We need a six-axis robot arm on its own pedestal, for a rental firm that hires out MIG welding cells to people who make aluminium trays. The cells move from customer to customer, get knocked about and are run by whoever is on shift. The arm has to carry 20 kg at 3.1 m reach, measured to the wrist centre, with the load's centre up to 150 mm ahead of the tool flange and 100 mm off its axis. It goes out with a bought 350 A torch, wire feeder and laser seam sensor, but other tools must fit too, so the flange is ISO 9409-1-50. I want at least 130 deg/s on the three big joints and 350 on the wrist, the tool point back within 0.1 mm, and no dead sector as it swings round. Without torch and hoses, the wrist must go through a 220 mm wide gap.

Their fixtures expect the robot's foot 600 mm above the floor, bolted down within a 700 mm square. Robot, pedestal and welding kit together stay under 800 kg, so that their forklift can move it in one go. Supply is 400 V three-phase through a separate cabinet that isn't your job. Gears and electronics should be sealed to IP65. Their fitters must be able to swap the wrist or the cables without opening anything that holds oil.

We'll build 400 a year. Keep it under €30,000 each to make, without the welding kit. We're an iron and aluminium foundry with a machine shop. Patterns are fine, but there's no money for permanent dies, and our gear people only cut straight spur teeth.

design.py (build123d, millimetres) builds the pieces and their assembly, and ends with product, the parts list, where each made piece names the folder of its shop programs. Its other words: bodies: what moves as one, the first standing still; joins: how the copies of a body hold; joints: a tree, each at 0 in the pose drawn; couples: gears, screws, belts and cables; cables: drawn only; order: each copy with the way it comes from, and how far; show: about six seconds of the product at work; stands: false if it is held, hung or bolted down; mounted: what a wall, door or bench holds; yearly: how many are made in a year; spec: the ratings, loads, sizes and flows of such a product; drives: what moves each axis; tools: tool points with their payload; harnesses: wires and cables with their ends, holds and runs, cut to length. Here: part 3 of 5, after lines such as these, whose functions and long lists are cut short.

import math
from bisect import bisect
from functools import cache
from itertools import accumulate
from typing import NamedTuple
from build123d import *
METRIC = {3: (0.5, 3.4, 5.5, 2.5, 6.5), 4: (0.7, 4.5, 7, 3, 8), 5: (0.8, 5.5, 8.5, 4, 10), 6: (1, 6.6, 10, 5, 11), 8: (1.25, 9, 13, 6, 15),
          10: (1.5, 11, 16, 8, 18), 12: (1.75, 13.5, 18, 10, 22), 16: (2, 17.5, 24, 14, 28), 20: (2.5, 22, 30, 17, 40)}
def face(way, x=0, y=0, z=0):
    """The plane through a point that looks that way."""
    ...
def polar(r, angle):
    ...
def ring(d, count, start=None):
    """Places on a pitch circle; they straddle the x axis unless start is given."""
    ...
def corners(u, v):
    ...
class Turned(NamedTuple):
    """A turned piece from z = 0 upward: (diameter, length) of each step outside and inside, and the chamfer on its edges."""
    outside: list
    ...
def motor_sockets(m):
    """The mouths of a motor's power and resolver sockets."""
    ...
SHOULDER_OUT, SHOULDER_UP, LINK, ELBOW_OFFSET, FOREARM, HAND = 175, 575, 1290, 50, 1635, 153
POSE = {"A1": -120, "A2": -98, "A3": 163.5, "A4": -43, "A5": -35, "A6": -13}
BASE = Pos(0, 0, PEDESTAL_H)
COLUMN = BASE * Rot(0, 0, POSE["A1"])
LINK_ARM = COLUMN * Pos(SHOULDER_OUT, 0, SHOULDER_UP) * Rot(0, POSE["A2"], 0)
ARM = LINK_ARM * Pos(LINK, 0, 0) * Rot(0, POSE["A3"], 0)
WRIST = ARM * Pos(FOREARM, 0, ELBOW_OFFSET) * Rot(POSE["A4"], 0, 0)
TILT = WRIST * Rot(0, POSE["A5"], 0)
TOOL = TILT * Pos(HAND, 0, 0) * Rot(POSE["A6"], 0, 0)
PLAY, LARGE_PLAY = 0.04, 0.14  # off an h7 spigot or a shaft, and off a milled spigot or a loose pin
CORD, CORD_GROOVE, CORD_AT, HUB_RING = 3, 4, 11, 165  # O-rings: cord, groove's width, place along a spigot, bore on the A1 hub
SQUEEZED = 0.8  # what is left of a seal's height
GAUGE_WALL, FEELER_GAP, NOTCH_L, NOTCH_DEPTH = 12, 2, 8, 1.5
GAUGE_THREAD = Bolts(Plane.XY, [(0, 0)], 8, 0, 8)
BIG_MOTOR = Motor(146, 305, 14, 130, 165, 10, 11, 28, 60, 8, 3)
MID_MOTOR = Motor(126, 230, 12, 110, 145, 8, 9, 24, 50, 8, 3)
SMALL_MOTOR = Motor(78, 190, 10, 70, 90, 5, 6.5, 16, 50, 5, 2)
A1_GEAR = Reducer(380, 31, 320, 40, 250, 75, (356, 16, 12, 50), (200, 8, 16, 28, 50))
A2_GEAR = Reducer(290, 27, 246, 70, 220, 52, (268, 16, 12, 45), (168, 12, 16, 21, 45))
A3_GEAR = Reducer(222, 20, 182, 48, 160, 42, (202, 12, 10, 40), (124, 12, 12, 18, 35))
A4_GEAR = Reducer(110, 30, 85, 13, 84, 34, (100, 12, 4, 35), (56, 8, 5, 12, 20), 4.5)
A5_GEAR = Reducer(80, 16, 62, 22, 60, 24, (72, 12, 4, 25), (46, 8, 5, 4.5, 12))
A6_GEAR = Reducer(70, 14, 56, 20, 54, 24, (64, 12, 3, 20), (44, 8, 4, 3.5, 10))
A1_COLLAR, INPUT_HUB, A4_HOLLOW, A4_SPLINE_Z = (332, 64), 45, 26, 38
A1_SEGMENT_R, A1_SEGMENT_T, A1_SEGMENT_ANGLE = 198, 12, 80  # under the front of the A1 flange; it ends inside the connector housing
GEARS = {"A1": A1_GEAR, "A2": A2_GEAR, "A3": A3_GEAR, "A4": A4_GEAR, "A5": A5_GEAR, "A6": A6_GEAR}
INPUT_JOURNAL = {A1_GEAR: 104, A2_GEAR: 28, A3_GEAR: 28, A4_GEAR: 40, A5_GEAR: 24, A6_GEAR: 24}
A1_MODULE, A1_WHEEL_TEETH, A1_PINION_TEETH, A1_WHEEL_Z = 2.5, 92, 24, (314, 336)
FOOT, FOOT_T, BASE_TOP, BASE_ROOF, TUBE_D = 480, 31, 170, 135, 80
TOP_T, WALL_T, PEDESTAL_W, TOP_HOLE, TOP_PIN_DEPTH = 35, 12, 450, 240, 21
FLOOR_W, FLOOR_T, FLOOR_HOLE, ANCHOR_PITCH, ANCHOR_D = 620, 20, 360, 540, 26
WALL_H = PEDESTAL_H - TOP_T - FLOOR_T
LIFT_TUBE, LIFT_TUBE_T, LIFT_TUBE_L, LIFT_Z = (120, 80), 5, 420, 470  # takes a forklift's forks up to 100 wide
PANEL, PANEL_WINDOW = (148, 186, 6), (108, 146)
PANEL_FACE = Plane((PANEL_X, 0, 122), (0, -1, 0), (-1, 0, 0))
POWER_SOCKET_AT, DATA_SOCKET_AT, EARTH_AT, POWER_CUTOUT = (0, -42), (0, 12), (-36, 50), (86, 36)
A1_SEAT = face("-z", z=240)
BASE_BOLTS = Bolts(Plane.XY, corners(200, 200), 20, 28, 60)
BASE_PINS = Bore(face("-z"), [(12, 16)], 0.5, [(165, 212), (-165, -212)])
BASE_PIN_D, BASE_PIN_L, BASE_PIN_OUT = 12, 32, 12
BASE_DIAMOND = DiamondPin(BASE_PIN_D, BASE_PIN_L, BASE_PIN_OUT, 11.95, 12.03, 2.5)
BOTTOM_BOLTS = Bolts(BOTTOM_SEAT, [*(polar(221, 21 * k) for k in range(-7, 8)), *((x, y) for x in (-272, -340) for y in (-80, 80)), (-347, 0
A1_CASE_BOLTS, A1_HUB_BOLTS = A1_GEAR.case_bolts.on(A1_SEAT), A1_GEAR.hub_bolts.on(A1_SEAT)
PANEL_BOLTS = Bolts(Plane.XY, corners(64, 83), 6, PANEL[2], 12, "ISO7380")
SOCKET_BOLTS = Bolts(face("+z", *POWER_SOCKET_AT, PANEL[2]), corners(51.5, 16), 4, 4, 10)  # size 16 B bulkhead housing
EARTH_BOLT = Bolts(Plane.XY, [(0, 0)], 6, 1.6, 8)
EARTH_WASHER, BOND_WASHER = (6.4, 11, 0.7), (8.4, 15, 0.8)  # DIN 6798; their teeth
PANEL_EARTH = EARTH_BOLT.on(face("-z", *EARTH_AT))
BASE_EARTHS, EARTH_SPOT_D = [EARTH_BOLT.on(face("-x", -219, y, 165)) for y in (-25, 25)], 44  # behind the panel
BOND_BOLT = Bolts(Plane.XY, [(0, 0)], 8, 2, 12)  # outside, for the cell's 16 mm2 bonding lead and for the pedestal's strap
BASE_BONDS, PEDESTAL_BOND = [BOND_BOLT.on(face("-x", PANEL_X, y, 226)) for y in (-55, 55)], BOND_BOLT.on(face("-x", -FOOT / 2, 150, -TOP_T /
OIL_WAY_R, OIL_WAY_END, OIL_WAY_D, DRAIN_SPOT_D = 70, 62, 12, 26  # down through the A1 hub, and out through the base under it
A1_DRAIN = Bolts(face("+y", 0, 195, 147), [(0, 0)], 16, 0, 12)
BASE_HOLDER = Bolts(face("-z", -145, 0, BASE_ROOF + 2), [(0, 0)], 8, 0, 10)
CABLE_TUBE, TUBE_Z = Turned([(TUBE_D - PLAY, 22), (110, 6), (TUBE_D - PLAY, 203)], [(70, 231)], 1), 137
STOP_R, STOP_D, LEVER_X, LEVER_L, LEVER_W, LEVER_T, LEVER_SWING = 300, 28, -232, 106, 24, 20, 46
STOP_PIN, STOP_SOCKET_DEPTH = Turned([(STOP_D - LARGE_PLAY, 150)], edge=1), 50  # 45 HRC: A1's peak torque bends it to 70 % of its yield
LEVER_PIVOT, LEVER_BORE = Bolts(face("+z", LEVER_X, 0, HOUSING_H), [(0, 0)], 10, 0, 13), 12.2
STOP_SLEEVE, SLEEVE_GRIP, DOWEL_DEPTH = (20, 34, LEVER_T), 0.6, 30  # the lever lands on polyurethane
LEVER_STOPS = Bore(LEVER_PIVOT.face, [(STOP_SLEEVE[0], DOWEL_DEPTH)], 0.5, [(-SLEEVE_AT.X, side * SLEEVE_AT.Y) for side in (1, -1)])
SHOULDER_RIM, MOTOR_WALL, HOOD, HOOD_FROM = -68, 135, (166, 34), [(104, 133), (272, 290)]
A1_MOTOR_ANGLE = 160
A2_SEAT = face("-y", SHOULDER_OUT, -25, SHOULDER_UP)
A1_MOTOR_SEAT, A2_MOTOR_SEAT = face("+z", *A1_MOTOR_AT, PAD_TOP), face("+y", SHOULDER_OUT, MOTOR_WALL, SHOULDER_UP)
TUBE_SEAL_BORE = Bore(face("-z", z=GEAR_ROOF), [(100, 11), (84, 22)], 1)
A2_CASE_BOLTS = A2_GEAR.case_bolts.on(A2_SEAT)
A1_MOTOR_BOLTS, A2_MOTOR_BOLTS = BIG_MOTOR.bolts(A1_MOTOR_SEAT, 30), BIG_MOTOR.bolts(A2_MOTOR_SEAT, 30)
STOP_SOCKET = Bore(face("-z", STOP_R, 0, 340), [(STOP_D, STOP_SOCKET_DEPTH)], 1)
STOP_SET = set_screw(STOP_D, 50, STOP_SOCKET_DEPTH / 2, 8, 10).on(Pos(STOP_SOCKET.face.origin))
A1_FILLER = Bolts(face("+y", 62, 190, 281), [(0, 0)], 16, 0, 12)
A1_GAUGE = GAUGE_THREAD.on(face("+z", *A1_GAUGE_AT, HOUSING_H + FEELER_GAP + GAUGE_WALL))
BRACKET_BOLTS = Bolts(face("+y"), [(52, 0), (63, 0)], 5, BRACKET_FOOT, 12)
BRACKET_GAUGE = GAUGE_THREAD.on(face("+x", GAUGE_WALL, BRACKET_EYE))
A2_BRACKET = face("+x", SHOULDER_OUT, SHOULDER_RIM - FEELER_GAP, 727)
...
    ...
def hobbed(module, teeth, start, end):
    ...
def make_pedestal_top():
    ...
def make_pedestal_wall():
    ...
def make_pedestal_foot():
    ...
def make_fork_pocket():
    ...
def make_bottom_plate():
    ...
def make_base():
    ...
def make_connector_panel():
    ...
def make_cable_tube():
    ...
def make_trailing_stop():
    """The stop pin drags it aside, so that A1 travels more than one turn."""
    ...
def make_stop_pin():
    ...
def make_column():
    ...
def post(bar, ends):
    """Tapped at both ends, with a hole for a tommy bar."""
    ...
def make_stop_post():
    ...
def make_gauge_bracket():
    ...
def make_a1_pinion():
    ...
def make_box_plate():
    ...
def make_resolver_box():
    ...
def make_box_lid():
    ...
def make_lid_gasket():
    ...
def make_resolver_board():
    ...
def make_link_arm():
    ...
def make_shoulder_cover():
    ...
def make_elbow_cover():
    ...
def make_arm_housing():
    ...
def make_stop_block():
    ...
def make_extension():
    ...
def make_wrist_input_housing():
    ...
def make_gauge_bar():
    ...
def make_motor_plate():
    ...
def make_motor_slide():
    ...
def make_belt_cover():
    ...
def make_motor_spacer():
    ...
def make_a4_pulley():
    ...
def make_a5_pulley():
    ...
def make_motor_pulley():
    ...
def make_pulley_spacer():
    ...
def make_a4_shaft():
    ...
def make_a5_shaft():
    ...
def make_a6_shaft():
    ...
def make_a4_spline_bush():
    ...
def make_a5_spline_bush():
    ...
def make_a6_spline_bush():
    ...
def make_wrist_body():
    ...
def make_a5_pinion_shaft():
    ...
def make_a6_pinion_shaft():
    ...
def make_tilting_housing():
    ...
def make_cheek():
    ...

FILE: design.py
def make_gear_cover():
    with BuildPart() as cover:
        extrude(slot(face("+y", y=FORK_Y[1]), SECOND_SHAFT, FORK_R), COVER_H)
        fillet(cover.edges().group_by(Axis.Y)[-1], COVER_ROUND)
        extrude(slot(face("+y", y=FORK_Y[1]), SECOND_SHAFT, GEAR_ROOM_R), COVER_ROOM, mode=CUT)
        cleared(GEAR_COVER_BOLTS, COVER_H)
        spot_faced(COVER_PLUG, PLUG_SPOT_D)
    return cover.part


def make_bearing_sleeve():
    with BuildPart() as sleeve:
        turn(SLEEVE)
        flat(SLEEVE_D, SLEEVE_FLAT_Z, SLEEVE_SET.size)
    return sleeve.part


def make_gear_shaft():
    with BuildPart() as shaft:
        turn(GEAR_SHAFT)
        hobbed(SPUR_MODULE, SPUR_TEETH, GEAR_SHAFT.length - SPUR_W, GEAR_SHAFT.length)
        key_seat(BEVEL_KEY[SMALL_BEVEL], KEY_Z[SMALL_BEVEL] - GEAR_SHAFT_Y)
    return shaft.part


def make_idler_gear():
    with BuildPart() as gear:
        turn(IDLER)
        hobbed(SPUR_MODULE, SPUR_TEETH, 0, SPUR_W)
    return gear.part


def make_idler_pin():
    with BuildPart() as pin:
        turn(IDLER_PIN)
    return pin.part


def make_seal_ring():
    with BuildPart() as seal_ring:
        turn(SEAL_RING)
        cleared(SEAL_RING_BOLTS, 5)
        notch(RING_MARK)
    return seal_ring.part


def make_tool_flange():
    with BuildPart() as flange:
        turn(FLANGE)
        cleared(FLANGE_BOLTS, 8)
        tapped(FLANGE_THREADS)
        bored(FLANGE_PIN)
        notch(FLANGE_MARK)
    return flange.part


# ---------------------------------------------------------------- welding outfit
def make_feeder_plate():
    with BuildPart() as plate:
        extrude(spanning(Plane.XY.offset(FEEDER_Z), *FEEDER_PLATE, 10), FEEDER_PLATE_T)
        cleared(FEEDER_PLATE_BOLTS)
        cleared(FEEDER_BOLTS.on(Pos(FEEDER_AT)))
    return plate.part


def make_hose_post():
    return post(HOSE_POST, HOSE_POST_THREADS)


def adapter_outline():
    with BuildSketch(face("+x")) as sketch:
        Circle(ADAPTER_D / 2)
        Rectangle(-ADAPTER_ARM[0], ADAPTER_W, align=(Align.MAX, Align.CENTER))
        fillet(sketch.vertices().filter_by_position(Axis.X, -ADAPTER_D / 2, 0), 6.5)
    return sketch.sketch


def make_torch_adapter():
    with BuildPart() as adapter:
        block(0, ADAPTER_H, *ADAPTER_ARM, -ADAPTER_W / 2, ADAPTER_W / 2)
        extrude(oblong(SLOPE, 200, 200), 80, mode=CUT)
        extrude(adapter_outline(), ADAPTER_T)
        r = (FLANGE.inside[-1][0] - PLAY) / 2
        spun([(0, 0), (r, 0), (r, 3.5), (r - 0.5, 4), (0, 4)], face("-x"))  # ISO 9409-1 pilot
        cleared(ADAPTER_BOLTS, ADAPTER_T)
        bored(ADAPTER_PIN, ADAPTER_RECESS, SLOPE_PINS)
        tapped(CLAMP_TAIL_BOLTS.on(CLAMP_AT))
    return adapter.part


def clamp_outline():
    with BuildSketch() as sketch:
        Circle(CLAMP_D / 2)
        Rectangle(CLAMP_TAIL, CLAMP_TAIL_T, align=(Align.MAX, Align.CENTER))
        Rectangle(CLAMP_LUG, CLAMP_LUG_T, align=(Align.MIN, Align.CENTER))
        fillet(sketch.vertices().filter_by_position(Axis.X, -CLAMP_D / 2, CLAMP_D / 2), 6.5)
    return sketch.sketch


def make_torch_clamp():
    with BuildPart() as clamp:
        extrude(clamp_outline(), CLAMP_L / 2, both=True)
        drum(Plane.XY, FLUTE_D, -CLAMP_L, CLAMP_L, FLUTES, CUT)
        bored(CLAMP_BORE, TAIL_PINS)
        block(0, CLAMP_LUG, -CLAMP_SLIT / 2, CLAMP_SLIT / 2, -CLAMP_L, CLAMP_L, CUT)
        cleared(CLAMP_TAIL_BOLTS)
        cleared(CLAMP_BOLTS)
        tapped_through(CLAMP_BOLTS, 10)
    return clamp.part


def make_neck_saddle():
    with BuildPart() as saddle:
        extrude(oblong(SADDLE_BOLTS.face, SADDLE[0], SADDLE[2], 3), -SADDLE[1])
        extrude(slot(Plane((0, 0, -SADDLE[2]), (0, -1, 0)), NECK_D, NECK_D / 2), 2 * SADDLE[2], mode=CUT)
        tapped(SADDLE_BOLTS)
    return saddle.part


def make_sensor_plate():
    with BuildPart() as plate:
        extrude(outline(SENSOR_PLATE, r=4), SENSOR_PLATE_T, dir=(0, 0, 1))
        cleared(SENSOR_BOLTS)
        for u, v in SENSOR_SLOTS:
            extrude(slot(Plane((u, v, 0), (0, 1, 0)), *SENSOR_SLOT), SENSOR_PLATE_T, mode=CUT)
        cleared(SADDLE_BOLTS.on(SENSOR_MOUNT.inverse() * Pos(0, 0, SADDLE_Z)))
    return plate.part


# ---------------------------------------------------------------- bought parts
@cache
def screw(head, size, length):
    _, _, across, key, _ = METRIC[size]
    with BuildPart() as part:
        shank = [(0, -length), (0.4 * size, -length), (size / 2, 0.1 * size - length), (size / 2, 0)]
        top, key, crown = {"ISO4762": (size, key, [(across / 2, 0), (across / 2, 0.9 * size), (0.45 * across, size)]),
                           "ISO7380": (0.55 * size, 0.6 * size, [(0.9 * size, 0), (0.88 * size, 0.2 * size), (0.4 * size, 0.55 * size)]),
                           "ISO4026": (0, size / 2, [])}[head]
        spun([*shank, *crown, (0, top)])
        with BuildSketch(Plane.XY.offset(top)):
            RegularPolygon(key / 2, 6, major_radius=False)
        extrude(amount=-0.45 * size, mode=CUT)
    return part.part


@cache
def sleeve(bore, outside, width):
    """A lip seal or a distance ring, or with no bore a dowel or an end cap."""
    with BuildPart() as part:
        turn(Turned([(outside, width)], [(bore, width)] if bore else [], 0.4))
    return part.part


@cache
def washer(bore, outside, thick, gap=0):
    """With a gap, a snap ring."""
    with BuildPart() as part:
        turn(Turned([(outside, thick)], [(bore, thick)], 0))
        if gap:
            block(0, outside, -gap / 2, gap / 2, 0, thick, CUT)
    return part.part


@cache
def parallel_key(key, z):
    with BuildPart() as part:
        extrude(key_outline(key, z), key.sunk + key.key_out)
    return part.part


def o_ring(bore):
    with BuildPart() as part:
        Torus((bore + CORD) / 2, CORD / 2)
    return part.part


def raceway(bore, outside, width, play=0):
    """The steps of an inner ring's outside; the balls' groove is drawn square"""
    shoulder, groove = (bore + part * (outside - bore) + 2 * play for part in (0.32, 0.18))
    return [(shoulder, width / 4 + play), (groove, width / 2 - 2 * play), (shoulder, width / 4 + play)]


@cache
def inner_ring(bore, outside, width, flange=None):
    with BuildPart() as part:
        turn(Turned(raceway(bore, outside, width), [(bore, width)], 0))
    return part.part


@cache
def outer_ring(bore, outside, width, flange=None):
    """With the balls and seals."""
    with BuildPart() as part:
        turn(Turned([flange, (outside, width - flange[1])] if flange else [(outside, width)], raceway(bore, outside, width, 0.05), 0))
        for start in (0, width - 0.3):
            drum(Plane.XY, outside - 0.3 * (outside - bore), start, start + 0.3, mode=CUT)
    return part.part


@cache
def studded(d, high, size, length, sides=0):
    """A buffer, plug or socket on its threaded stud."""
    with BuildPart() as part:
        with BuildSketch():
            RegularPolygon(d / 2, sides) if sides else Circle(d / 2)
        extrude(amount=high)
        chamfer(part.edges().group_by(Axis.Z)[-1], d / 20)
        drum(Plane.XY, size, -length, 0)
    return part.part


def make_gauge_cartridge():
    """Its feeler is drawn sprung back, clear of the other link."""
    with BuildPart() as cartridge:
        add(studded(15, 12, GAUGE_THREAD.size, GAUGE_THREAD.length, 6))
        spun([(0, 0), (1.5, 0), (1.5, 0.5 - GAUGE_WALL), (0.2, -0.8 - GAUGE_WALL), (0, -0.8 - GAUGE_WALL)])
    return cartridge.part


def flat_sided_pin(size):
    """Its head, from z = 0, bears only on two lands, on +y and -y."""
    with BuildPart() as pin:
        turn(Turned([(size.head, size.out), (size.shank, size.length - size.out)], edge=0.4))
        r = size.d / 2
        for side in (1, -1):
            relief = [(size.d / 3, 0), (size.land / 2, r), (r, r), (r, -r), (size.land / 2, -r)]
            extrude(outline([(side * u, v) for u, v in relief]), size.out, dir=(0, 0, 1), mode=CUT)
    return pin.part


def make_pivot_screw():
    with BuildPart() as part:
        spun([(0, -13), (5, -13), (5, 0), (5.96, 0), (5.96, LEVER_T + 0.3), (9, LEVER_T + 0.3), (9, LEVER_T + 4), (0, LEVER_T + 4)])
    return part.part


@cache
def motor_stator(m):
    """Flange, wound stator, end cap, and the sockets for power and resolver on +x."""
    with BuildPart() as part:
        barrel = m.square - 6
        extrude(oblong(Plane.XY, barrel, barrel, m.square / 7), -0.86 * m.length)
        drum(Plane.XY, 2.3 * m.screw, -m.length, 0, ring(m.circle, 4), CUT)
        drum(Plane.XY, barrel - 1, -m.length, -0.86 * m.length)
        fillet(part.edges().group_by(Axis.Z)[0], m.square / 24)
        extrude(oblong(Plane.XY, m.square, m.square, m.square / 7), -m.flange)
        spun([(0, 0), ((m.pilot - PLAY) / 2, 0), ((m.pilot - PLAY) / 2, 2.5), (m.pilot / 2 - 0.5, 3), (0, 3)])
        drum(Plane.XY, m.hole, -m.flange, 0, ring(m.circle, 4), CUT)
        for socket, d in zip(motor_sockets(m), (26 if m.square > 100 else 20, 14)):
            drum(socket, d, -22, 0)
        if m == BIG_MOTOR:
            drum(face("+x", 0, 0, motor_sockets(m)[0].origin.Z - 22), 28, 60, 106)  # angled socket
        drum(Plane.XY, 0.56 * m.square, -0.7 * m.length, -0.1 * m.length, mode=CUT)
        drum(Plane.XY, 0.7 * m.square, -0.86 * m.length, -0.7 * m.length, mode=CUT)
        drum(Plane.XY, 0.4 * m.square, -0.97 * m.length, -0.86 * m.length, mode=CUT)
        drum(Plane.XY, m.shaft + 0.06, -0.1 * m.length, 3, mode=CUT)
    return part.part


@cache
def motor_rotor(m):
    with BuildPart() as part:
        drum(Plane.XY, m.shaft, 1 - 0.97 * m.length, m.shaft_l)
        chamfer(part.edges().group_by(Axis.Z)[-1], 0.5)
        drum(Plane.XY, 0.56 * m.square - 1.5, 0.2 - 0.7 * m.length, -0.1 * m.length - 0.2)
        block(0, m.shaft / 2 + m.key_out, -m.key / 2, m.key / 2, 10, m.shaft_l - 2)
        if m != MID_MOTOR:
            (d, top), end_screw = (ROTOR_SHOULDER, PINION_BOLT) if m == BIG_MOTOR else (SMALL_SHOULDER, PULLEY_BOLT)
            drum(Plane.XY, d, 3.2, top)
            tapped(end_screw)
    return part.part


@cache
def motor_ring(m, across, start, end):
    """The brake or the resolver behind the rotor, in parts of the motor's size."""
    with BuildPart() as part:
        drum(Plane.XY, across * m.square, -end * m.length, -start * m.length)
        drum(Plane.XY, m.shaft + 0.1, -m.length, 0, mode=CUT)
    return part.part


def motor_brake(m):
    return motor_ring(m, 0.7, 0.7, 0.86)


def motor_resolver(m):
    return motor_ring(m, 0.4, 0.89, 0.97)


@cache
def reducer_case(g):
    with BuildPart() as part:
        seat, body_r = (g.spigot_d - PLAY) / 2, g.spigot_d / 2 - 0.5
        pilot = min(20, g.spigot_l - 2)
        spun([(0, -g.spigot_l), (body_r, -g.spigot_l), (body_r, -pilot - 1), (seat, -pilot), (seat, 0), (g.flange_d / 2, 0), (g.flange_d / 2, g.flange_t), (0, g.flange_t)])
        if g == A1_GEAR:
            drum(Plane.XY, A1_COLLAR[0], 0, A1_COLLAR[1])
            start = Plane.XZ.rotated((0, 0, -A1_SEGMENT_ANGLE / 2))
            revolve(spanning(start, A1_COLLAR[0] / 2 - 1, A1_SEGMENT_R, g.flange_t, g.flange_t + A1_SEGMENT_T), Axis.Z, A1_SEGMENT_ANGLE)
            cleared(g.case_bolts, A1_SEGMENT_T)
        drum(Plane.XY, 0.8 * g.hub_d + 0.1, -g.spigot_l, 4, mode=CUT)
        drum(Plane.XY, g.hub_d + 0.1, 3.9, g.hub_top, mode=CUT)
        drum(Plane.XY, 1.08 * g.hub_d + 0.1, 4.9, g.flange_t - 2.9, mode=CUT)  # main bearing
        if g not in (A1_GEAR, A2_GEAR):  # closed behind, round the input shaft
            drum(Plane.XY, 0.8 * g.hub_d + 1, -g.spigot_l, 2 - g.spigot_l)
            drum(Plane.XY, INPUT_JOURNAL[g] + 0.1, -g.spigot_l, 0, mode=CUT)
        else:
            cord_groove(g.spigot_d, -CORD_AT)
        cleared(g.case_bolts, g.sunk)
    return part.part


@cache
def reducer_output(g):
    with BuildPart() as part:
        drum(Plane.XY, g.hub_d - PLAY, 4, g.hub_top)
        chamfer(part.edges().group_by(Axis.Z)[-1], 0.5)
        drum(Plane.XY, 0.8 * g.hub_d, 2.1 - g.spigot_l, 4)
        drum(Plane.XY, 1.08 * g.hub_d, 5, g.flange_t - 3)
        journal = INPUT_JOURNAL[g]
        drum(Plane.XY, journal + 0.1, -g.spigot_l, g.hub_top if g in (A1_GEAR, A4_GEAR) else 16, mode=CUT)
        drum(Plane.XY, journal + 12.1, 1.9, 10.1, mode=CUT)
        tapped_through(g.hub_bolts, g.hub_bolts.thread)
        if g == A1_GEAR:
            spun([((HUB_RING + CORD_GROOVE) / 2 + u, g.hub_top + v) for u, v in corners(CORD_GROOVE / 2, SQUEEZED * CORD)], mode=CUT)
            drum(Plane.XY, OIL_WAY_D - 2, -g.spigot_l, g.hub_top, [(0, -OIL_WAY_R)], CUT)
    return part.part


@cache
def reducer_input(axis):
    """Centre gear, input pinion or wave generator."""
    g = GEARS[axis]
    with BuildPart() as part:
        journal = INPUT_JOURNAL[g]
        drum(Plane.XY, journal + 12, 2, 10)
        drum(Plane.XY, journal, -g.spigot_l, 15)
        if axis == "A1":
            top, bottom = (A1_SEAT.origin.Z - z for z in A1_WHEEL_Z)
            drum(Plane.XY, journal, top, 0)
            extrude(gear_outline(A1_MODULE, A1_WHEEL_TEETH, bottom), top - bottom, dir=(0, 0, 1))
            drum(Plane.XY, 84, bottom, g.hub_top, mode=CUT)
        elif axis in ("A2", "A3"):
            motor, flange = (BIG_MOTOR, A2_SEAT.origin.Y - MOTOR_WALL) if axis == "A2" else (MID_MOTOR, A3_SEAT.origin.Y - A3_MOTOR_Y)
            drum(Plane.XY, journal, flange + 6, 0)
            drum(Plane.XY, INPUT_HUB, flange + 6, flange + motor.shaft_l + 8)
            drum(Plane.XY, motor.shaft, flange, flange + motor.shaft_l, mode=CUT)
            keyway(motor, flange, flange + motor.shaft_l)
        elif axis == "A4":
            module, teeth, length = SPLINES[axis]
            drum(Plane.XY, journal, 0, g.hub_top)
            drum(Plane.XY, SPLINES[axis].neck_d, 0, A4_SPLINE_Z)
            extrude(gear_outline(module, teeth, A4_SPLINE_Z), length, dir=(0, 0, 1))
            drum(Plane.XY, A4_HOLLOW, -g.spigot_l, A4_SPLINE_Z + length, mode=CUT)
        else:
            bevel, apex = (LARGE_BEVEL, A5_SEAT.origin.Y) if axis == "A5" else (SMALL_BEVEL, SECOND_SHAFT - A6_SEAT.origin.X)
            drum(Plane.XY, bevel[3], apex + bevel[5] - BEVEL_SEAT[bevel], 0)
            drum(Plane.XY, journal, apex + bevel[5], 0)
            key_seat(BEVEL_KEY[bevel], apex + KEY_Z[bevel])
    return part.part


@cache
def mitre_gear(bevel):
    """The apex of its cones is the origin."""
    module, teeth, width, bore, hub, back = bevel
    cone, half = module * teeth / 2 * math.sqrt(2), math.sqrt(0.5)
    toe = 1 - width / cone

    def heel(r, angle=0):
        return Vector(*polar(r * half, angle / half), (2 * cone - r) * half)

    with BuildPart() as part:
        root, under = heel(cone - 1.25 * module), heel(cone - 2.2 * module)
        spun([(bore / 2, root.Z * toe), (root.X * toe, root.Z * toe), (root.X, root.Z), (under.X, under.Z), (hub / 2, under.Z), (hub / 2, back - 0.5),
              (bore / 2 + 2.4, back - 0.5), (bore / 2 + 2.4, back), (bore / 2, back)])
        side = tooth_flank(module, teeth / half, 0.08)
        side = [(cone - 1.5 * module, side[0][1]), *side]
        points = [heel(r, -a) for r, a in side] + [heel(r, a) for r, a in side[::-1]]
        tooth = Solid.make_loft([Wire.make_polygon([p * f * (cone / p.dot(Vector(half, 0, half))) for p in points]) for f in (toe + 0.01, 0.99)], True)
        with PolarLocations(0, teeth):
            add(tooth)
        keyway(BEVEL_KEY[bevel], 0, back)
        tapped_through(BEVEL_SET[bevel], (hub - bore) / 2)
    return part.part


def make_belt():
    with BuildPart() as belt:
        extrude(slot(Plane.XY, BELT_SPAN, PULLEY_D / 2 + BELT_T), BELT_W)  # without its teeth
        extrude(slot(Plane.XY, BELT_SPAN, PULLEY_D / 2), BELT_W, mode=CUT)
    return belt.part


def make_coupling():
    """Two slit hubs with keyways; the bellows' wall between them"""
    with BuildPart() as coupling:
        (bore, *folds), between, count = BELLOWS_D, COUPLING_L - 2 * COUPLING_HUB, 2 * BELLOWS_FOLDS + 1
        hub, bellows = (COUPLING_D, COUPLING_HUB), [(folds[k % 2], between / count) for k in range(count)]
        turn(Turned([hub, *bellows, hub], [(SMALL_MOTOR.shaft, COUPLING_HUB), (bore, between), (COUPLING_KEY.shaft, COUPLING_HUB)]))
        for key, clamp, start in zip((COUPLING_KEY, SMALL_MOTOR), COUPLING_CLAMPS, (COUPLING_L - COUPLING_HUB, 0)):
            keyway(key, start, start + COUPLING_HUB)
            z = clamp.face.origin.Z
            block(-COUPLING_D, 0, -COUPLING_SLIT / 2, COUPLING_SLIT / 2, z - JAW_W / 2, z + JAW_W / 2, CUT)
            cross_cut = z - JAW_W / 2 - COUPLING_SLIT if start else JAW_W
            block(-COUPLING_D, 0, -COUPLING_D, COUPLING_D, cross_cut, cross_cut + COUPLING_SLIT, CUT)
            cleared(clamp, COUPLING_D / 2)
            tapped_through(clamp, COUPLING_D / 2)
    return coupling.part


def cable_holder(d, high=HOLDER_H):
    with BuildPart() as part:
        drum(Plane.XY, 8, -10, 0)
        drum(Plane.XY, 16, 0, high - d / 2)
        drum(face("+x", z=high), d + 10, -9, 9)
        drum(face("+x", z=high), d, -9, 9, mode=CUT)
    return part.part


def make_conduit_grommet():
    with BuildPart() as grommet:
        turn(Turned([(50, 4), (CONDUIT_HOLE, COVER_T), (56, 12)], [(CONDUIT_D, 20)], 0.8))
    return grommet.part


def make_standoff():
    with BuildPart() as standoff:
        add(studded(6.3, BOARD_AT[2] - BOX_FLOOR, 3, 6, 6))
        drum(Plane.XY.offset(BOARD_AT[2] - BOX_FLOOR), 3, -7, 0, mode=CUT)
    return standoff.part


def box_socket(barrel):
    with BuildPart() as socket:
        add(studded(20.8, 4, BOX_SOCKETS.size, BOX_SOCKETS.length, 6))
        drum(Plane.XY, barrel, 0, SOCKET_H)
    return socket.part


def make_power_socket():
    with BuildPart() as socket:
        extrude(oblong(Plane.XY, 113, 43, 4), 4)
        extrude(oblong(Plane.XY, 93, 43, 5), 29)
        extrude(oblong(Plane.XY.offset(14), 85, 35, 3), 15, mode=CUT)
        extrude(oblong(Plane.XY, POWER_CUTOUT[0] - 1, POWER_CUTOUT[1] - 1, 3), -8)
        cleared(SOCKET_BOLTS._replace(face=Plane.XY))
    return socket.part


def make_feeder():
    with BuildPart() as feeder:
        extrude(oblong(Plane.XY, *FEEDER[:2]), FEEDER[2])
        chamfer(feeder.edges().filter_by(Axis.Y), 30)
        drum(FEEDER_OUT, 44, -40, -14)  # torch connector and strain relief
        drum(FEEDER_OUT, 36, -14, 0)
        drum(FEEDER_IN, 44, -30, 0)
        drum(FEEDER_AUX, 14, -12, 0)
        with BuildLine(face("-y", y=FEEDER_OUT.origin.Y)) as bail:
            FilletPolyline(*FEEDER_BAIL, radius=14)
        with BuildSketch(Plane(bail.line @ 0, z_dir=bail.line % 0)):
            Circle(5)
        sweep()
        spun([(0, 0), (6, 0), (6, 26), (13, 28), (13, 42), (10, 45), (0, 45)], face("+z", *FEEDER_KNOB, FEEDER[2]))  # the hood's latch
        extrude(oblong(Plane((FEEDER[0] / 2 - 15, 12, 15), (0, 1, 0), (1, 0, -1)), 100, 24, 4), 4)  # strap
        tapped_through(FEEDER_BOLTS, FEEDER_BOLTS.thread)
    return feeder.part


def make_feeder_hood():
    with BuildPart() as hood:
        extrude(oblong(face("+y", 0, FEEDER[1] / 2, FEEDER[2] / 2), FEEDER[0], FEEDER[2] - 2, 34), 40, taper=16)
        fillet(hood.edges().group_by(Axis.Y)[-1], 8)
        boss(face("+y", 0, FEEDER[1] / 2, FEEDER[2] / 2), 56, 38, 43, draft=50)
    return hood.part


def make_torch_body():
    with BuildPart() as torch:
        r = TORCH_D / 2
        spun([(0, COLLAR_Z), (15, COLLAR_Z), (17, COLLAR_Z + 14), (27, COLLAR_Z + 20), (27, -CLAMP_L / 2), (r, -CLAMP_L / 2), (r, 62), (14, 72), (12, TORCH_TOP), (0, TORCH_TOP)])
    return torch.part


def make_torch_neck():
    with BuildPart() as neck:
        drum(Plane.XY, NECK_D, -NECK_L, COLLAR_Z)
        drum(Plane.XY, 23, COLLAR_Z - 18, COLLAR_Z)
        with BuildSketch(Plane.XY.offset(-NECK_L)):
            Circle(NECK_D / 2)
        revolve(axis=Axis((-NECK_R, 0, -NECK_L), (0, 1, 0)), revolution_arc=NECK_BEND)
        spun([(0, 0), (NECK_D / 2, 0), (NECK_D / 2, -34), (12.5, -40), (12.5, 30 - NOZZLE_L), (9, -NOZZLE_L), (7.5, -NOZZLE_L), (7.5, 24 - NOZZLE_L),
              (3, 24 - NOZZLE_L), (2, 2 - NOZZLE_L), (0, 2 - NOZZLE_L)], Plane(NOZZLE))
    return neck.part


def make_seam_sensor():
    with BuildPart() as sensor:
        w, h = SENSOR[0] / 2, SENSOR[1] / 2
        extrude(outline([(-w, -h), (w, -h), (w, h), (12, h), (4, h - 26), (-w, h - 26)], r=4), SENSOR[2], dir=(0, 0, -1))
        drum(SENSOR_SOCKET, 14, -14, 0)
        drum(SENSOR_NIPPLE, 10, -16, 0)
        extrude(oblong(face("-z", 4, 0, -SENSOR[2]), 1.5, SENSOR[1] + 2, 0.5), -1, mode=CUT)  # the seam between laser and camera
        tapped_through(SENSOR_BOLTS._replace(face=Plane.XY), SENSOR_BOLTS.thread)
    return sensor.part


def make_spatter_window():
    with BuildPart() as window:
        extrude(oblong(face("-y", 0, -SENSOR[1] / 2, -SENSOR[2] / 2), SENSOR[0] - 10, SENSOR[2] - 2, 4), 14)
    return window.part


# ---------------------------------------------------------------- places
def at(frame, plane, turned=0, along=0):
    return frame * plane.location * Pos(0, 0, along) * Rot(0, 0, turned)


def into(frame, plane, turned=0, along=0):
    """As at, but looking into the face."""
    return at(frame, plane, turned, along) * Rot(180, 0, 0)


SHAFT_TURN = 180 - POSE["A4"]  # the pulleys' clamp screws look down through the window
SHAFT_LINE = WRIST * Pos(-FOREARM, 0, 0)

PANEL_PLACE, BOX_PLACE, FEEDER_PLACE = at(BASE, PANEL_FACE), at(COLUMN, BOX_FACE, 0, BOX_PLATE_T), ARM * Pos(FEEDER_AT)
SHOULDER_COVER_PLACE, ELBOW_COVER_PLACE = at(LINK_ARM, SHOULDER_COVER_FACE), at(LINK_ARM, ELBOW_COVER_FACE)
SENSOR_PLACE = TORCH * SENSOR_MOUNT * Pos(*SENSOR_AT)
PINION_TURN = A1_MOTOR_ANGLE + 180 / A1_PINION_TEETH
PINION_PLACE = at(COLUMN, A1_MOTOR_SEAT, PINION_TURN, -PINION_END)
MOTORS = {"A1": into(COLUMN, A1_MOTOR_SEAT), "A2": into(COLUMN, A2_MOTOR_SEAT, 180), "A3": into(ARM, A3_MOTOR_SEAT, -90),
          "A4": into(ARM, WRIST_MOTOR_SEATS[0], -90, SLIDE_T), "A5": into(ARM, WRIST_MOTOR_SEATS[1], -90, SLIDE_T), "A6": into(ARM, WRIST_MOTOR_SEATS[2], -90, SPACER_L)}
ROTORS = {**MOTORS, "A1": into(COLUMN, A1_MOTOR_SEAT, PINION_TURN), "A4": into(ARM, WRIST_MOTOR_SEATS[0], 0, SLIDE_T), "A5": into(ARM, WRIST_MOTOR_SEATS[1], 0, SLIDE_T),
          "A6": at(SHAFT_LINE, face("+x", PLATE_BACK - SPACER_L), SHAFT_TURN)}
MAIN_AXES, WRIST_AXES = ("A1", "A2"), ("A4", "A5", "A6")
MOTOR_PULLEYS = [at(ARM, seat, 0, PLATE_BACK - PULLEY_X[axis] - PULLEY_W) for axis, seat in zip(PULLEY_X, WRIST_MOTOR_SEATS)]
BELTS = [at(ARM, Plane((x + (PULLEY_W - BELT_W) / 2, 0, ELBOW_OFFSET), (0, side * BELT_SIDE, -BELT_DROP), (1, 0, 0))) for x, side in zip(PULLEY_X.values(), (-1, 1))]
SLIDES, HATCH_PLACE, BAR_PLACE = [ARM * seat for seat in SLIDE_SEATS], at(ARM, HATCH_FACE), at(ARM, BAR_FACE)


def on_shaft(x, turned=SHAFT_TURN):
    return at(SHAFT_LINE, face("+x", x), turned)


SHAFT_PULLEYS, COUPLING_PLACE = {axis: on_shaft(x) for axis, x in PULLEY_X.items()}, on_shaft(COUPLING_X)
# Each gear is turned so that its teeth stand in its mate's gaps.
A5_TURN, CROSS_TURN = 180 / LARGE_BEVEL[1] + SHAFT_TURN, 180 / SMALL_BEVEL[1] - POSE["A5"]
CROSS_SHAFTS = [at(TILT, face("+y", x), CROSS_TURN) for x in (0, SECOND_SHAFT)]
SLEEVES = [at(frame, seat) for frame, seat in zip((WRIST, TILT), SLEEVE_SEATS)]
LARGE_BEVELS = [at(WRIST, face("-x"), -SHAFT_TURN), at(WRIST, face("-y"), A5_TURN)]
SMALL_BEVELS = [at(WRIST, face("+x"), 180), *CROSS_SHAFTS, at(TILT, face("+x", SECOND_SHAFT), POSE["A5"])]
A5_PINION_END = LARGE_BEVELS[0] * Pos(0, 0, A5_PINION_Z + A5_PINION.length - A5_PINION.inside[-1][1])  # between its bearing and its seal
IDLER_PLACE = at(TILT, IDLER_BORE.face, 180 / SPUR_TEETH - CROSS_TURN, 1)
FLANGE_PLACE = at(TOOL, face("+x", FLANGE_X - HAND))
LEVER_PLACE = at(BASE, LEVER_PIVOT.face, 180)
HOLDERS = [at(BASE, BASE_HOLDER.face, 40), at(COLUMN, COLUMN_HOLDER.face, 15), *(place * Rot(0, 0, turned) for place, turned in zip(ARM_HOLDERS.places(ARM), (135, 180)))]
RISER_PLACE, HOSE_POST_PLACE, SPACER_PLACE = at(COLUMN, RISER_HOLDER.face, -90), at(ARM, HOSE_POST_STUD.face), at(ARM, WRIST_MOTOR_SEATS[2])
HOSE_HOLDERS = [at(LINK_ARM, LINK_HOLDER.face, 15), at(HOSE_POST_PLACE, HOSE_POST_THREADS[1].face, 3)]
ROUND_PIN, FLAT_SIDED_PIN = (place * Rot(0, 0, math.degrees(math.atan2(v, u))) for place, (u, v) in zip(BASE_PINS.places(BASE, BASE_PIN_OUT), BASE_PINS.spots))
# One lug under each earth screw: its place and its body.
EARTHS = {"panel": (at(PANEL_PLACE, PANEL_EARTH.face), "frame"), "arm": (at(ARM, ARM_EARTH.face), "arm"),
          **{f"{name} {side}": (at(frame, earth.face), body_name) for name, frame, earths, body_name in
             (("base", BASE, BASE_EARTHS, "frame"), ("column", COLUMN, COLUMN_EARTHS, "column"), ("link", LINK_ARM, LINK_EARTHS, "link arm")) for side, earth in zip(("in", "out"), earths)}}
BONDS = [at(BASE, bond.face) for bond in (*BASE_BONDS, PEDESTAL_BOND)]
SOCKETS = dict(zip(BOARD_PORTS, BOX_SOCKETS.places(BOX_PLACE)))
SOCKET_OF = {"data": "Supply socket-1", **{port: f"Box socket-{k}" for k, port in enumerate(RESOLVER_PORTS, 1)}}
BRACKETS = [at(COLUMN, A2_BRACKET), at(ARM, A3_BRACKET)]
GAUGES = [at(COLUMN, A1_GAUGE.face), *(at(place, BRACKET_GAUGE.face) for place in BRACKETS), at(BAR_PLACE, BAR_GAUGE.face), at(TILT, A5_GAUGE.face)]
POST_PLACE = at(COLUMN, POST_STUD.face)
A2_BUFFERS, A3_BUFFERS = [at(COLUMN, A2_FRONT_STOP.face), at(POST_PLACE, POST_THREADS[1].face)], [at(ARM, stop.face) for stop in A3_STOPS]
WRIST_PLUGS = [at(TILT, COVER_PLUG.face), at(WRIST, BARREL_PLUG.face), at(TILT, BRIDGE_PLUG.face)]
O_RINGS = {"Tube": TUBE_D - 2 * CORD, "Hub": HUB_RING, **{axis: GEARS[axis].spigot_d - 2 * CORD for axis in MAIN_AXES}}  # they close the oil rooms of A1 and A2
JACKETED = {"6705": "A4", "6701": "A5"}  # the steady bearings, and the tubes that they stand in
# Ball bearings: bore, outside, width, and their places.
BEARINGS = {"6808": (SHAFT_BEARING["A4"], [on_shaft(x) for x in BEARING_XS["A4"]]),
            **{number: (STEADY[INNER[tube]], [on_shaft(x) for x in BEARING_XS[INNER[tube]][1:]]) for number, tube in JACKETED.items()},
            **{number: ((*SHAFT_BEARING[axis], BEARING_FLANGE[axis]), [on_shaft(BEARING_XS[axis][0])]) for number, axis in (("F6805", "A5"), ("F6801", "A6"))},
            "6800": (NOSE_BEARING, [at(WRIST, NOSE_BEARING_BORE.face, 0, -NOSE_BEARING_BORE.steps[1][1])]),
            "6700": ((10, 15, 4), [A5_PINION_END * Pos(0, 0, -4)]),
            "6004": ((20, 42, 12), [at(WRIST, face("-x"), 0, LARGE_BEVEL[5] + 12 * k) for k in (0, 1)]),
            "6801": (SHAFT_BEARING["A6"], [place * Pos(0, 0, y) for place in CROSS_SHAFTS for y in (SLEEVE_Y, GEAR_FLOOR - 5)]),
            "6806": (TRUNNION_BEARING, [at(TILT, FORK_BORE.face, 0, -FORK_BORE.steps[1][1])]),
            "698": ((8, 19, 6), [IDLER_PLACE, IDLER_PLACE * Pos(0, 0, 6)])}
# Screws: their joint, and the frame and body of each set.
SCREWS = {
    "Base screw": (BASE_BOLTS, (BASE, "frame")), "Panel screw": (PANEL_BOLTS, (PANEL_PLACE, "frame")), "Bottom plate screw": (BOTTOM_BOLTS, (BASE, "frame")),
    "Socket screw": (SOCKET_BOLTS, (PANEL_PLACE, "frame")), "Earth screw": (EARTH_BOLT, *EARTHS.values()), "Stop set screw": (STOP_SET, (COLUMN, "column")),
    "Bonding screw": (BOND_BOLT, *((place, "frame") for place in BONDS)), "Post stud": (POST_STUD, (COLUMN, "column")), "Stop block screw": (STOP_BLOCK_BOLTS, (ARM, "arm")),
    "Gauge bracket screw": (BRACKET_BOLTS, *zip(BRACKETS, ("column", "arm"))), "Gauge bar screw": (BAR_BOLTS, (BAR_PLACE, "arm")),
    "A1 hub screw": (A1_HUB_BOLTS, (BASE, "frame")), "A1 case screw": (A1_CASE_BOLTS, (COLUMN, "column")),
    "A1 motor screw": (A1_MOTOR_BOLTS, (COLUMN, "column")), "A2 motor screw": (A2_MOTOR_BOLTS, (COLUMN, "column")),
    "Pinion screw": (PINION_BOLT, (ROTORS["A1"], "A1 rotor")), "A2 case screw": (A2_CASE_BOLTS, (COLUMN, "column")),
    "Box plate screw": (BOX_PLATE_BOLTS, (at(COLUMN, BOX_FACE), "column")), "Box screw": (BOX_BOLTS, (BOX_PLACE, "column")),
    "Board screw": (BOARD_BOLTS, (BOX_PLACE, "column")), "Lid screw": (LID_BOLTS, (BOX_PLACE, "column")),
    "A2 hub screw": (A2_HUB_BOLTS, (LINK_ARM, "link arm")), "A3 hub screw": (A3_HUB_BOLTS, (LINK_ARM, "link arm")),
    "Shoulder cover screw": (SHOULDER_COVER_BOLTS, (SHOULDER_COVER_PLACE, "link arm")), "Elbow cover screw": (ELBOW_COVER_BOLTS, (ELBOW_COVER_PLACE, "link arm")),
    "A3 case screw": (A3_CASE_BOLTS, (ARM, "arm")), "A3 motor screw": (A3_MOTOR_BOLTS, (ARM, "arm")),
    "Motor plate screw": (PLATE_BOLTS, (ARM, "arm")), "A4 motor screw": (SLIDE_MOTOR_BOLTS, (SLIDES[0], "arm")),
    "Slide screw": (SLIDE_BOLTS, *((place, "arm") for place in SLIDES)), "Belt cover screw": (HATCH_BOLTS, (HATCH_PLACE, "arm")),
    "A5 motor screw": (SLIDE_MOTOR_BOLTS, (SLIDES[1], "arm")), "A6 motor screw": (A6_MOTOR_BOLTS, (ARM, "arm")),
    "Extension screw": (EXTENSION_BOLTS, (ARM, "arm")), "Wrist screw": (INPUT_BOLTS, (ARM, "arm")), "A4 hub screw": (A4_HUB_BOLTS, (ARM, "arm")),
    "Feeder plate screw": (FEEDER_PLATE_BOLTS, (ARM, "arm")), "Feeder screw": (FEEDER_BOLTS, (FEEDER_PLACE, "arm")),
    "Hose post stud": (HOSE_POST_STUD, (ARM, "arm")), "Pulley end screw": (PULLEY_BOLT, *((ROTORS[axis], f"{axis} rotor") for axis in PULLEY_X)),
    **{f"{axis} pulley screw": (clamp, (SHAFT_PULLEYS[axis], f"{axis} shaft")) for axis, clamp in PULLEY_CLAMPS.items()},
    "Coupling screw": (COUPLING_CLAMPS[0]._replace(face=Plane.XY), *((at(COUPLING_PLACE, clamp.face), "A6 shaft") for clamp in COUPLING_CLAMPS)),
    "Large bevel set screw": (BEVEL_SET[LARGE_BEVEL], *zip(LARGE_BEVELS, ("A5 shaft", "A5 input"))),
    "Small bevel set screw": (BEVEL_SET[SMALL_BEVEL], *zip(SMALL_BEVELS, ("A6 shaft", "first cross shaft", "second cross shaft", "A6 input"))),
    "Sleeve set screw": (SLEEVE_SET, *zip(SLEEVES, ("wrist", "hand"))),
    "A4 case screw": (A4_CASE_BOLTS, (WRIST, "wrist")), "A5 case screw": (A5_CASE_BOLTS, (WRIST, "wrist")),
    "A5 hub screw": (A5_HUB_BOLTS, (TILT, "hand")), "Cheek screw": (CHEEK_BOLTS, (TILT, "hand")), "Gear cover screw": (GEAR_COVER_BOLTS, (TILT, "hand")),
    "A6 case screw": (A6_CASE_BOLTS, (TILT, "hand")), "Seal ring screw": (SEAL_RING_BOLTS, (at(TILT, A6_BORE.face), "hand")),
    "Flange screw": (FLANGE_BOLTS, (FLANGE_PLACE, "flange")), "Adapter screw": (ADAPTER_BOLTS, (TOOL, "flange")),
    "Clamp tail screw": (CLAMP_TAIL_BOLTS, (TOOL * CLAMP_AT, "flange")), "Clamp screw": (CLAMP_BOLTS, (TOOL * CLAMP_AT, "flange")),
    "Saddle screw": (SADDLE_BOLTS, (TORCH * Pos(0, 0, SADDLE_Z), "flange")), "Sensor screw": (SENSOR_BOLTS, (TORCH * SENSOR_MOUNT, "flange"))}


def screws(name):
    bolts, *sets = SCREWS[name]
    return [place * screw(bolts.head, bolts.size, bolts.length) for frame, _ in sets for place in bolts.places(frame)]


def jackets(number):
    (_, outside, width), places = BEARINGS[number]
    return each(places, sleeve(outside, TUBE_BORE[JACKETED[number]] + JACKET_SQUEEZE, width))


def rings(number, shape):
    sizes, places = BEARINGS[number]
    return [place * shape(*sizes) for place in places]


def washers(sizes, *names):
    return [place * Pos(0, 0, -sizes[2]) * washer(*sizes) for bolts, *sets in map(SCREWS.get, names) for frame, _ in sets for place in bolts.places(frame)]


def snap_rings(axis):
    return [on_shaft(x) * washer(*SNAP_RING[axis], 2) for x in RING_XS[axis]]


def thrust_ring(axis):
    sizes, seat = THRUST_RINGS[axis]
    return at(WRIST, seat) * washer(*sizes, 4)


def each(places, piece):
    return [place * piece for place in places]


if __name__ == "__main__":
    assembly = Compound(children=[
        Pos() * make_pedestal_foot(),  # Pedestal foot-1
        *each([at(Rot(0, 0, 90 * k), face("-y", 0, WALL_T - PEDESTAL_W / 2, FLOOR_T + WALL_H / 2)) for k in range(4)], make_pedestal_wall()),  # Pedestal wall
        BASE * make_pedestal_top(),  # Pedestal top-1
        *each([at(Pos(), face("+y", side * (PEDESTAL_W + LIFT_TUBE[0]) / 2, -LIFT_TUBE_L / 2, LIFT_Z)) for side in (1, -1)], make_fork_pocket()),  # Fork pocket
        ROUND_PIN * sleeve(0, BASE_PIN_D, BASE_PIN_L),  # Base pin-1
        FLAT_SIDED_PIN * flat_sided_pin(BASE_DIAMOND),  # Diamond pin-1
        BASE * make_base(),  # Base-1
        BASE * make_bottom_plate(),  # Bottom plate-1
        PANEL_PLACE * make_connector_panel(),  # Connector panel-1
        at(PANEL_PLACE, SOCKET_BOLTS.face) * make_power_socket(),  # Power socket-1
        PANEL_PLACE * Pos(*DATA_SOCKET_AT, PANEL[2]) * studded(26, 22, 20, 10),  # Data socket-1
        *[place * washer(*EARTH_WASHER) for place, _ in EARTHS.values()],  # Earth lock washer
        *each(BONDS, washer(*BOND_WASHER)),  # Bonding lock washer
        BASE * Pos(0, 0, TUBE_Z) * make_cable_tube(),  # Cable tube-1
        BASE * Pos(0, 0, TUBE_Z + CORD_AT) * o_ring(O_RINGS["Tube"]),  # Tube O-ring-1
        at(BASE, A1_HUB_BOLTS.face, 0, -CORD / 2) * o_ring(O_RINGS["Hub"]),  # Hub O-ring-1
        at(COLUMN, A1_SEAT, 0, -CORD_AT) * o_ring(O_RINGS["A1"]),  # A1 O-ring-1
        at(COLUMN, A2_SEAT, 0, -CORD_AT) * o_ring(O_RINGS["A2"]),  # A2 O-ring-1
        LEVER_PLACE * Pos(0, 0, 0.1) * make_trailing_stop(),  # Trailing stop-1
        LEVER_PLACE * make_pivot_screw(),  # Pivot screw-1
        *each(LEVER_STOPS.places(BASE, DOWEL_DEPTH), sleeve(0, STOP_SLEEVE[0], DOWEL_DEPTH + LEVER_T)),  # Stop dowel
        *each(LEVER_STOPS.places(BASE), sleeve(STOP_SLEEVE[0] - SLEEVE_GRIP, *STOP_SLEEVE[1:])),  # Stop sleeve
        at(BASE, A1_SEAT) * reducer_output(A1_GEAR),  # A1 reducer carrier-1
        at(COLUMN, A1_SEAT) * reducer_case(A1_GEAR),  # A1 reducer case-1
        at(COLUMN, A1_SEAT, -A1_MOTOR_ANGLE) * reducer_input("A1"),  # A1 reducer input-1
        COLUMN * make_column(),  # Column-1
        into(COLUMN, TUBE_SEAL_BORE.face, 0, -1) * sleeve(TUBE_D, 100, 10),  # Tube seal-1
        into(COLUMN, STOP_SOCKET.face, 0, STOP_PIN.length - STOP_SOCKET_DEPTH) * make_stop_pin(),  # Stop pin-1
        at(COLUMN, A1_FILLER.face) * studded(34, 40, 16, 12),  # Filling nipple-1
        *each([at(BASE, A1_DRAIN.face), at(COLUMN, A2_DRAIN.face)], studded(21, 3, 16, 12)),  # Drain plug
        *each([at(COLUMN, plug.face) for plug in (A2_FILLER, A1_VENT)], studded(15, 4, 10, 8)),  # Oil plug
        *each(GAUGES, make_gauge_cartridge()),  # Gauge cartridge
        *each(BRACKETS, make_gauge_bracket()),  # Gauge bracket
        BAR_PLACE * make_gauge_bar(),  # Gauge bar-1
        ROTORS["A1"] * Pos(0, 0, PINION_END) * washer(*PINION_WASHER),  # Pinion washer-1
        PINION_PLACE * make_a1_pinion(),  # A1 pinion-1
        *[MOTORS[axis] * motor_stator(BIG_MOTOR) for axis in MAIN_AXES],  # Main motor stator
        *[ROTORS[axis] * motor_rotor(BIG_MOTOR) for axis in MAIN_AXES],  # Main motor rotor
        *[MOTORS[axis] * motor_brake(BIG_MOTOR) for axis in MAIN_AXES],  # Main motor brake
        *[MOTORS[axis] * motor_resolver(BIG_MOTOR) for axis in MAIN_AXES],  # Main motor resolver
        at(COLUMN, BOX_FACE) * make_box_plate(),  # Box plate-1
        BOX_PLACE * make_resolver_box(),  # Resolver box-1
        *each(STANDOFFS.places(BOX_PLACE), make_standoff()),  # Standoff
        BOX_PLACE * Pos(BOARD_AT) * make_resolver_board(),  # Resolver board-1
        BOX_PLACE * Pos(0, 0, BOX[2]) * make_lid_gasket(),  # Lid gasket-1
        BOX_PLACE * Pos(0, 0, BOX[2]) * make_box_lid(),  # Box lid-1
        *each(map(SOCKETS.get, RESOLVER_PORTS), box_socket(14)),  # Box socket
        SOCKETS["data"] * box_socket(12),  # Supply socket-1
        *each(SPARE_PORTS.places(BOX_PLACE), studded(17, 6, SPARE_PORTS.size, SPARE_PORTS.length, 6)),  # Blanking plug
        HOSE_POST_PLACE * make_hose_post(),  # Hose post-1
        RISER_PLACE * cable_holder(RISER_D, RISER_H),  # Riser holder-1
        *each(HOSE_HOLDERS, cable_holder(SUPPLY_D)),  # Hose holder
        HOLDERS[0] * cable_holder(BUNDLE_D),  # Bundle holder-1
        *each(HOLDERS[1::2], cable_holder(CONDUIT_D)),  # Conduit holder
        HOLDERS[2] * cable_holder(CONDUIT_D, RISER_H),  # Elbow holder-1
        at(COLUMN, A2_SEAT) * reducer_case(A2_GEAR),  # A2 reducer case-1
        at(COLUMN, A2_SEAT, 180) * reducer_input("A2"),  # A2 reducer input-1
        at(COLUMN, A2_SEAT, -POSE["A2"]) * reducer_output(A2_GEAR),  # A2 reducer carrier-1
        at(COLUMN, A2_MOTOR_SEAT, 0, -22) * sleeve(INPUT_HUB, 62, 8),  # Input seal-1
        LINK_ARM * make_link_arm(),  # Link arm-1
        *each([SHOULDER_COVER_PLACE * Rot(0, 0, turned) for turned in (0, 180)], make_shoulder_cover()),  # Shoulder cover
        *each([ELBOW_COVER_PLACE * Rot(0, 0, turned) for turned in (0, 180)], make_elbow_cover()),  # Elbow cover
        *each([place * Pos(0, 0, -4) for place in (SHOULDER_COVER_PLACE, ELBOW_COVER_PLACE)], make_conduit_grommet()),  # Conduit grommet
        POST_PLACE * make_stop_post(),  # Stop post-1
        *each(A2_BUFFERS, studded(*A2_BUFFER, BUFFER_STUD.size, BUFFER_STUD.length)),  # A2 buffer
        ARM * make_stop_block(),  # Stop block-1
        *each(A3_BUFFERS, studded(*A3_BUFFER, BUFFER_STUD.size, BUFFER_STUD.length)),  # A3 buffer
        at(ARM, A3_SEAT, POSE["A3"]) * reducer_output(A3_GEAR),  # A3 reducer carrier-1
        at(ARM, A3_SEAT) * reducer_case(A3_GEAR),  # A3 reducer case-1
        at(ARM, A3_SEAT, 90) * reducer_input("A3"),  # A3 reducer input-1
        ARM * make_arm_housing(),  # Arm housing-1
        MOTORS["A3"] * motor_stator(MID_MOTOR),  # Elbow motor stator-1
        ROTORS["A3"] * motor_rotor(MID_MOTOR),  # Elbow motor rotor-1
        MOTORS["A3"] * motor_brake(MID_MOTOR),  # Elbow motor brake-1
        MOTORS["A3"] * motor_resolver(MID_MOTOR),  # Elbow motor resolver-1
        ARM * make_motor_plate(),  # Motor plate-1
        *each(SLIDES, make_motor_slide()),  # Motor slide
        *washers(M5_WASHER, "A4 motor screw", "A5 motor screw"),  # Motor washer
        *washers(M6_WASHER, "Slide screw"),  # Slide washer
        HATCH_PLACE * make_belt_cover(),  # Belt cover-1

        PLATE_PINS.places(ARM, SMALL_DOWEL[1] / 2)[0] * sleeve(0, *SMALL_DOWEL),  # Motor plate pin-1
        PLATE_DIAMOND.place(PLATE_PINS, ARM) * flat_sided_pin(PLATE_DIAMOND),  # Motor plate diamond pin-1
        SPACER_PLACE * make_motor_spacer(),  # Motor spacer-1
        at(SPACER_PLACE, ACCESS_PLUG.face) * studded(15, 4, ACCESS_PLUG.size, ACCESS_PLUG.length),  # Access plug-1
        *[MOTORS[axis] * motor_stator(SMALL_MOTOR) for axis in WRIST_AXES],  # Wrist motor stator
        *[ROTORS[axis] * motor_rotor(SMALL_MOTOR) for axis in WRIST_AXES],  # Wrist motor rotor
        *[MOTORS[axis] * motor_brake(SMALL_MOTOR) for axis in WRIST_AXES],  # Wrist motor brake
        *[MOTORS[axis] * motor_resolver(SMALL_MOTOR) for axis in WRIST_AXES],  # Wrist motor resolver
        *each(MOTOR_PULLEYS, make_motor_pulley()),  # Motor pulley
        *each([ROTORS["A4"] * Pos(0, 0, SMALL_SHOULDER[1]), ROTORS["A5"] * Pos(0, 0, PULLEY_END - BELT_STEP)], make_pulley_spacer()),  # Pulley spacer
        *[ROTORS[axis] * Pos(0, 0, PULLEY_END) * washer(*PULLEY_WASHER) for axis in PULLEY_X],  # Pulley washer
        SHAFT_PULLEYS["A4"] * make_a4_pulley(),  # A4 pulley-1
        SHAFT_PULLEYS["A5"] * make_a5_pulley(),  # A5 pulley-1
        *each(BELTS, make_belt()),  # Belt
        COUPLING_PLACE * make_coupling(),  # Coupling-1
        on_shaft(SHAFT_X["A4"][0]) * make_a4_shaft(),  # A4 shaft-1
        on_shaft(SHAFT_X["A5"][0]) * make_a5_shaft(),  # A5 shaft-1
        on_shaft(SHAFT_X["A6"][0]) * make_a6_shaft(),  # A6 shaft-1
        on_shaft(BUSH_X["A4"]) * make_a4_spline_bush(),  # A4 spline bush-1
        on_shaft(BUSH_X["A5"]) * make_a5_spline_bush(),  # A5 spline bush-1
        on_shaft(BUSH_X["A6"], 180) * make_a6_spline_bush(),  # A6 spline bush-1
        *snap_rings("A4"),  # A4 snap ring
        *snap_rings("A5"),  # A5 snap ring
        *snap_rings("A6"),  # A6 snap ring
        at(ARM, BORE_RING_FACE) * washer(*BORE_RING, 6),  # Bore snap ring-1
        on_shaft(COUPLING_KEY_X) * parallel_key(COUPLING_KEY, 0),  # Coupling key-1
        LARGE_BEVELS[0] * Pos(0, 0, A5_PINION_Z) * make_a5_pinion_shaft(),  # A5 pinion shaft-1
        SMALL_BEVELS[0] * Pos(0, 0, A6_PINION_X) * make_a6_pinion_shaft(),  # A6 pinion shaft-1
        into(WRIST, A4_SEAT, 0, -A4_BORE.steps[0][1] - 1) * sleeve(*PINION_SEALS["A5"]),  # A5 shaft seal-1
        A5_PINION_END * sleeve(*PINION_SEALS["A6"]),  # A6 shaft seal-1
        ARM * make_extension(),  # Extension-1
        *each(EXTENSION_PINS.places(ARM, 10)[:1] + INPUT_PIN.places(ARM, 10), sleeve(0, 8, 20)),  # Extension pin
        EXTENSION_DIAMOND.place(EXTENSION_PINS, ARM) * flat_sided_pin(EXTENSION_DIAMOND),  # Extension diamond pin-1
        ARM * make_wrist_input_housing(),  # Wrist input housing-1
        at(WRIST, A4_SEAT, POSE["A4"]) * reducer_output(A4_GEAR),  # A4 reducer carrier-1
        at(WRIST, A4_SEAT) * reducer_case(A4_GEAR),  # A4 reducer case-1
        at(WRIST, A4_SEAT, -SHAFT_TURN) * reducer_input("A4"),  # A4 reducer input-1
        WRIST * make_wrist_body(),  # Wrist body-1
        thrust_ring("A5"),  # A5 thrust snap ring-1
        thrust_ring("A6"),  # A6 thrust snap ring-1
        at(WRIST, NOSE_BEARING_BORE.face, 0, -8) * sleeve(0, 19, 5),  # End cap-1
        at(WRIST, face("+x", SMALL_BEVEL[5])) * sleeve(10, 13, 5),  # Distance ring-1
        *each(LARGE_BEVELS, mitre_gear(LARGE_BEVEL)),  # Large bevel gear
        *each(LARGE_BEVELS, parallel_key(BEVEL_KEY[LARGE_BEVEL], KEY_Z[LARGE_BEVEL])),  # Large bevel key
        *each(SMALL_BEVELS, mitre_gear(SMALL_BEVEL)),  # Small bevel gear
        *each(SMALL_BEVELS, parallel_key(BEVEL_KEY[SMALL_BEVEL], KEY_Z[SMALL_BEVEL])),  # Small bevel key
        at(WRIST, A5_SEAT) * reducer_case(A5_GEAR),  # A5 reducer case-1
        at(WRIST, A5_SEAT, A5_TURN) * reducer_input("A5"),  # A5 reducer input-1
        at(TILT, A5_SEAT) * reducer_output(A5_GEAR),  # A5 reducer carrier-1
        TILT * make_tilting_housing(),  # Tilting housing-1
        at(TILT, FORK_BORE.face, 0, -FORK_BORE.steps[0][1]) * sleeve(*TRUNNION_SEAL),  # Trunnion seal-1
        TILT * make_cheek(),  # Cheek-1
        CHEEK_PINS.places(TILT, 8)[0] * sleeve(0, 6, 14),  # Cheek pin-1
        CHEEK_DIAMOND.place(CHEEK_PINS, TILT) * flat_sided_pin(CHEEK_DIAMOND),  # Cheek diamond pin-1
        TILT * make_gear_cover(),  # Gear cover-1
        *each(WRIST_PLUGS, studded(12, 3, 8, 6)),  # Wrist plug
        *each(SLEEVES, make_bearing_sleeve()),  # Bearing sleeve
        *each([place * Pos(0, 0, GEAR_SHAFT_Y) for place in CROSS_SHAFTS], make_gear_shaft()),  # Gear shaft
        IDLER_PLACE * make_idler_gear(),  # Idler gear-1
        at(TILT, IDLER_BORE.face, 0, -12) * make_idler_pin(),  # Idler pin-1
        at(TILT, A6_SEAT) * reducer_case(A6_GEAR),  # A6 reducer case-1
        at(TILT, A6_SEAT, POSE["A5"]) * reducer_input("A6"),  # A6 reducer input-1
        at(TILT, A6_SEAT, POSE["A6"]) * reducer_output(A6_GEAR),  # A6 reducer carrier-1
        at(TILT, A6_BORE.face) * make_seal_ring(),  # Seal ring-1
        at(TILT, A6_BORE.face, 0, 5) * sleeve(63, 75, 6),  # Flange seal-1
        FLANGE_PLACE * make_tool_flange(),  # Tool flange-1
        FLANGE_DIAMOND.place(FLANGE_PIN, FLANGE_PLACE) * flat_sided_pin(FLANGE_DIAMOND),  # Flange pin-1
        *rings("6808", inner_ring),  # Bearing 6808 inner
        *rings("6808", outer_ring),  # Bearing 6808 outer
        *rings("6705", inner_ring),  # Bearing 6705 inner
        *rings("6705", outer_ring),  # Bearing 6705 outer
        *jackets("6705"),  # Bearing 6705 jacket
        *rings("6701", inner_ring),  # Bearing 6701 inner
        *rings("6701", outer_ring),  # Bearing 6701 outer
        *jackets("6701"),  # Bearing 6701 jacket
        *rings("F6805", inner_ring),  # Bearing F6805 inner
        *rings("F6805", outer_ring),  # Bearing F6805 outer
        *rings("F6801", inner_ring),  # Bearing F6801 inner
        *rings("F6801", outer_ring),  # Bearing F6801 outer
        *rings("6800", inner_ring),  # Bearing 6800 inner
        *rings("6800", outer_ring),  # Bearing 6800 outer
        *rings("6700", inner_ring),  # Bearing 6700 inner
        *rings("6700", outer_ring),  # Bearing 6700 outer
        *rings("6004", inner_ring),  # Bearing 6004 inner
        *rings("6004", outer_ring),  # Bearing 6004 outer
        *rings("6801", inner_ring),  # Bearing 6801 inner
        *rings("6801", outer_ring),  # Bearing 6801 outer
        *rings("6806", inner_ring),  # Bearing 6806 inner
        *rings("6806", outer_ring),  # Bearing 6806 outer
        *rings("698", inner_ring),  # Bearing 698 inner
        *rings("698", outer_ring),  # Bearing 698 outer
        ARM * make_feeder_plate(),  # Feeder plate-1
        FEEDER_PLACE * make_feeder(),  # Wire feeder-1
        FEEDER_PLACE * make_feeder_hood(),  # Feeder hood-1
        TOOL * make_torch_adapter(),  # Torch adapter-1
        TOOL * CLAMP_AT * make_torch_clamp(),  # Torch clamp-1
        SLOPE_PINS.places(TOOL, SMALL_DOWEL[1] / 2)[0] * sleeve(0, *SMALL_DOWEL),  # Clamp pin-1
        CLAMP_DIAMOND.place(SLOPE_PINS, TOOL) * flat_sided_pin(CLAMP_DIAMOND),  # Clamp diamond pin-1
        TORCH * make_torch_body(),  # Torch body-1
        TORCH * make_torch_neck(),  # Torch neck-1
        TORCH * Pos(0, 0, SADDLE_Z) * make_neck_saddle(),  # Neck saddle-1
        TORCH * SENSOR_MOUNT * make_sensor_plate(),  # Sensor plate-1
        SENSOR_PLACE * make_seam_sensor(),  # Seam sensor-1
        SENSOR_PLACE * make_spatter_window(),  # Spatter window-1
        *screws("Base screw"),  # Base screw
        *screws("Panel screw"),  # Panel screw
        *screws("Bottom plate screw"),  # Bottom plate screw
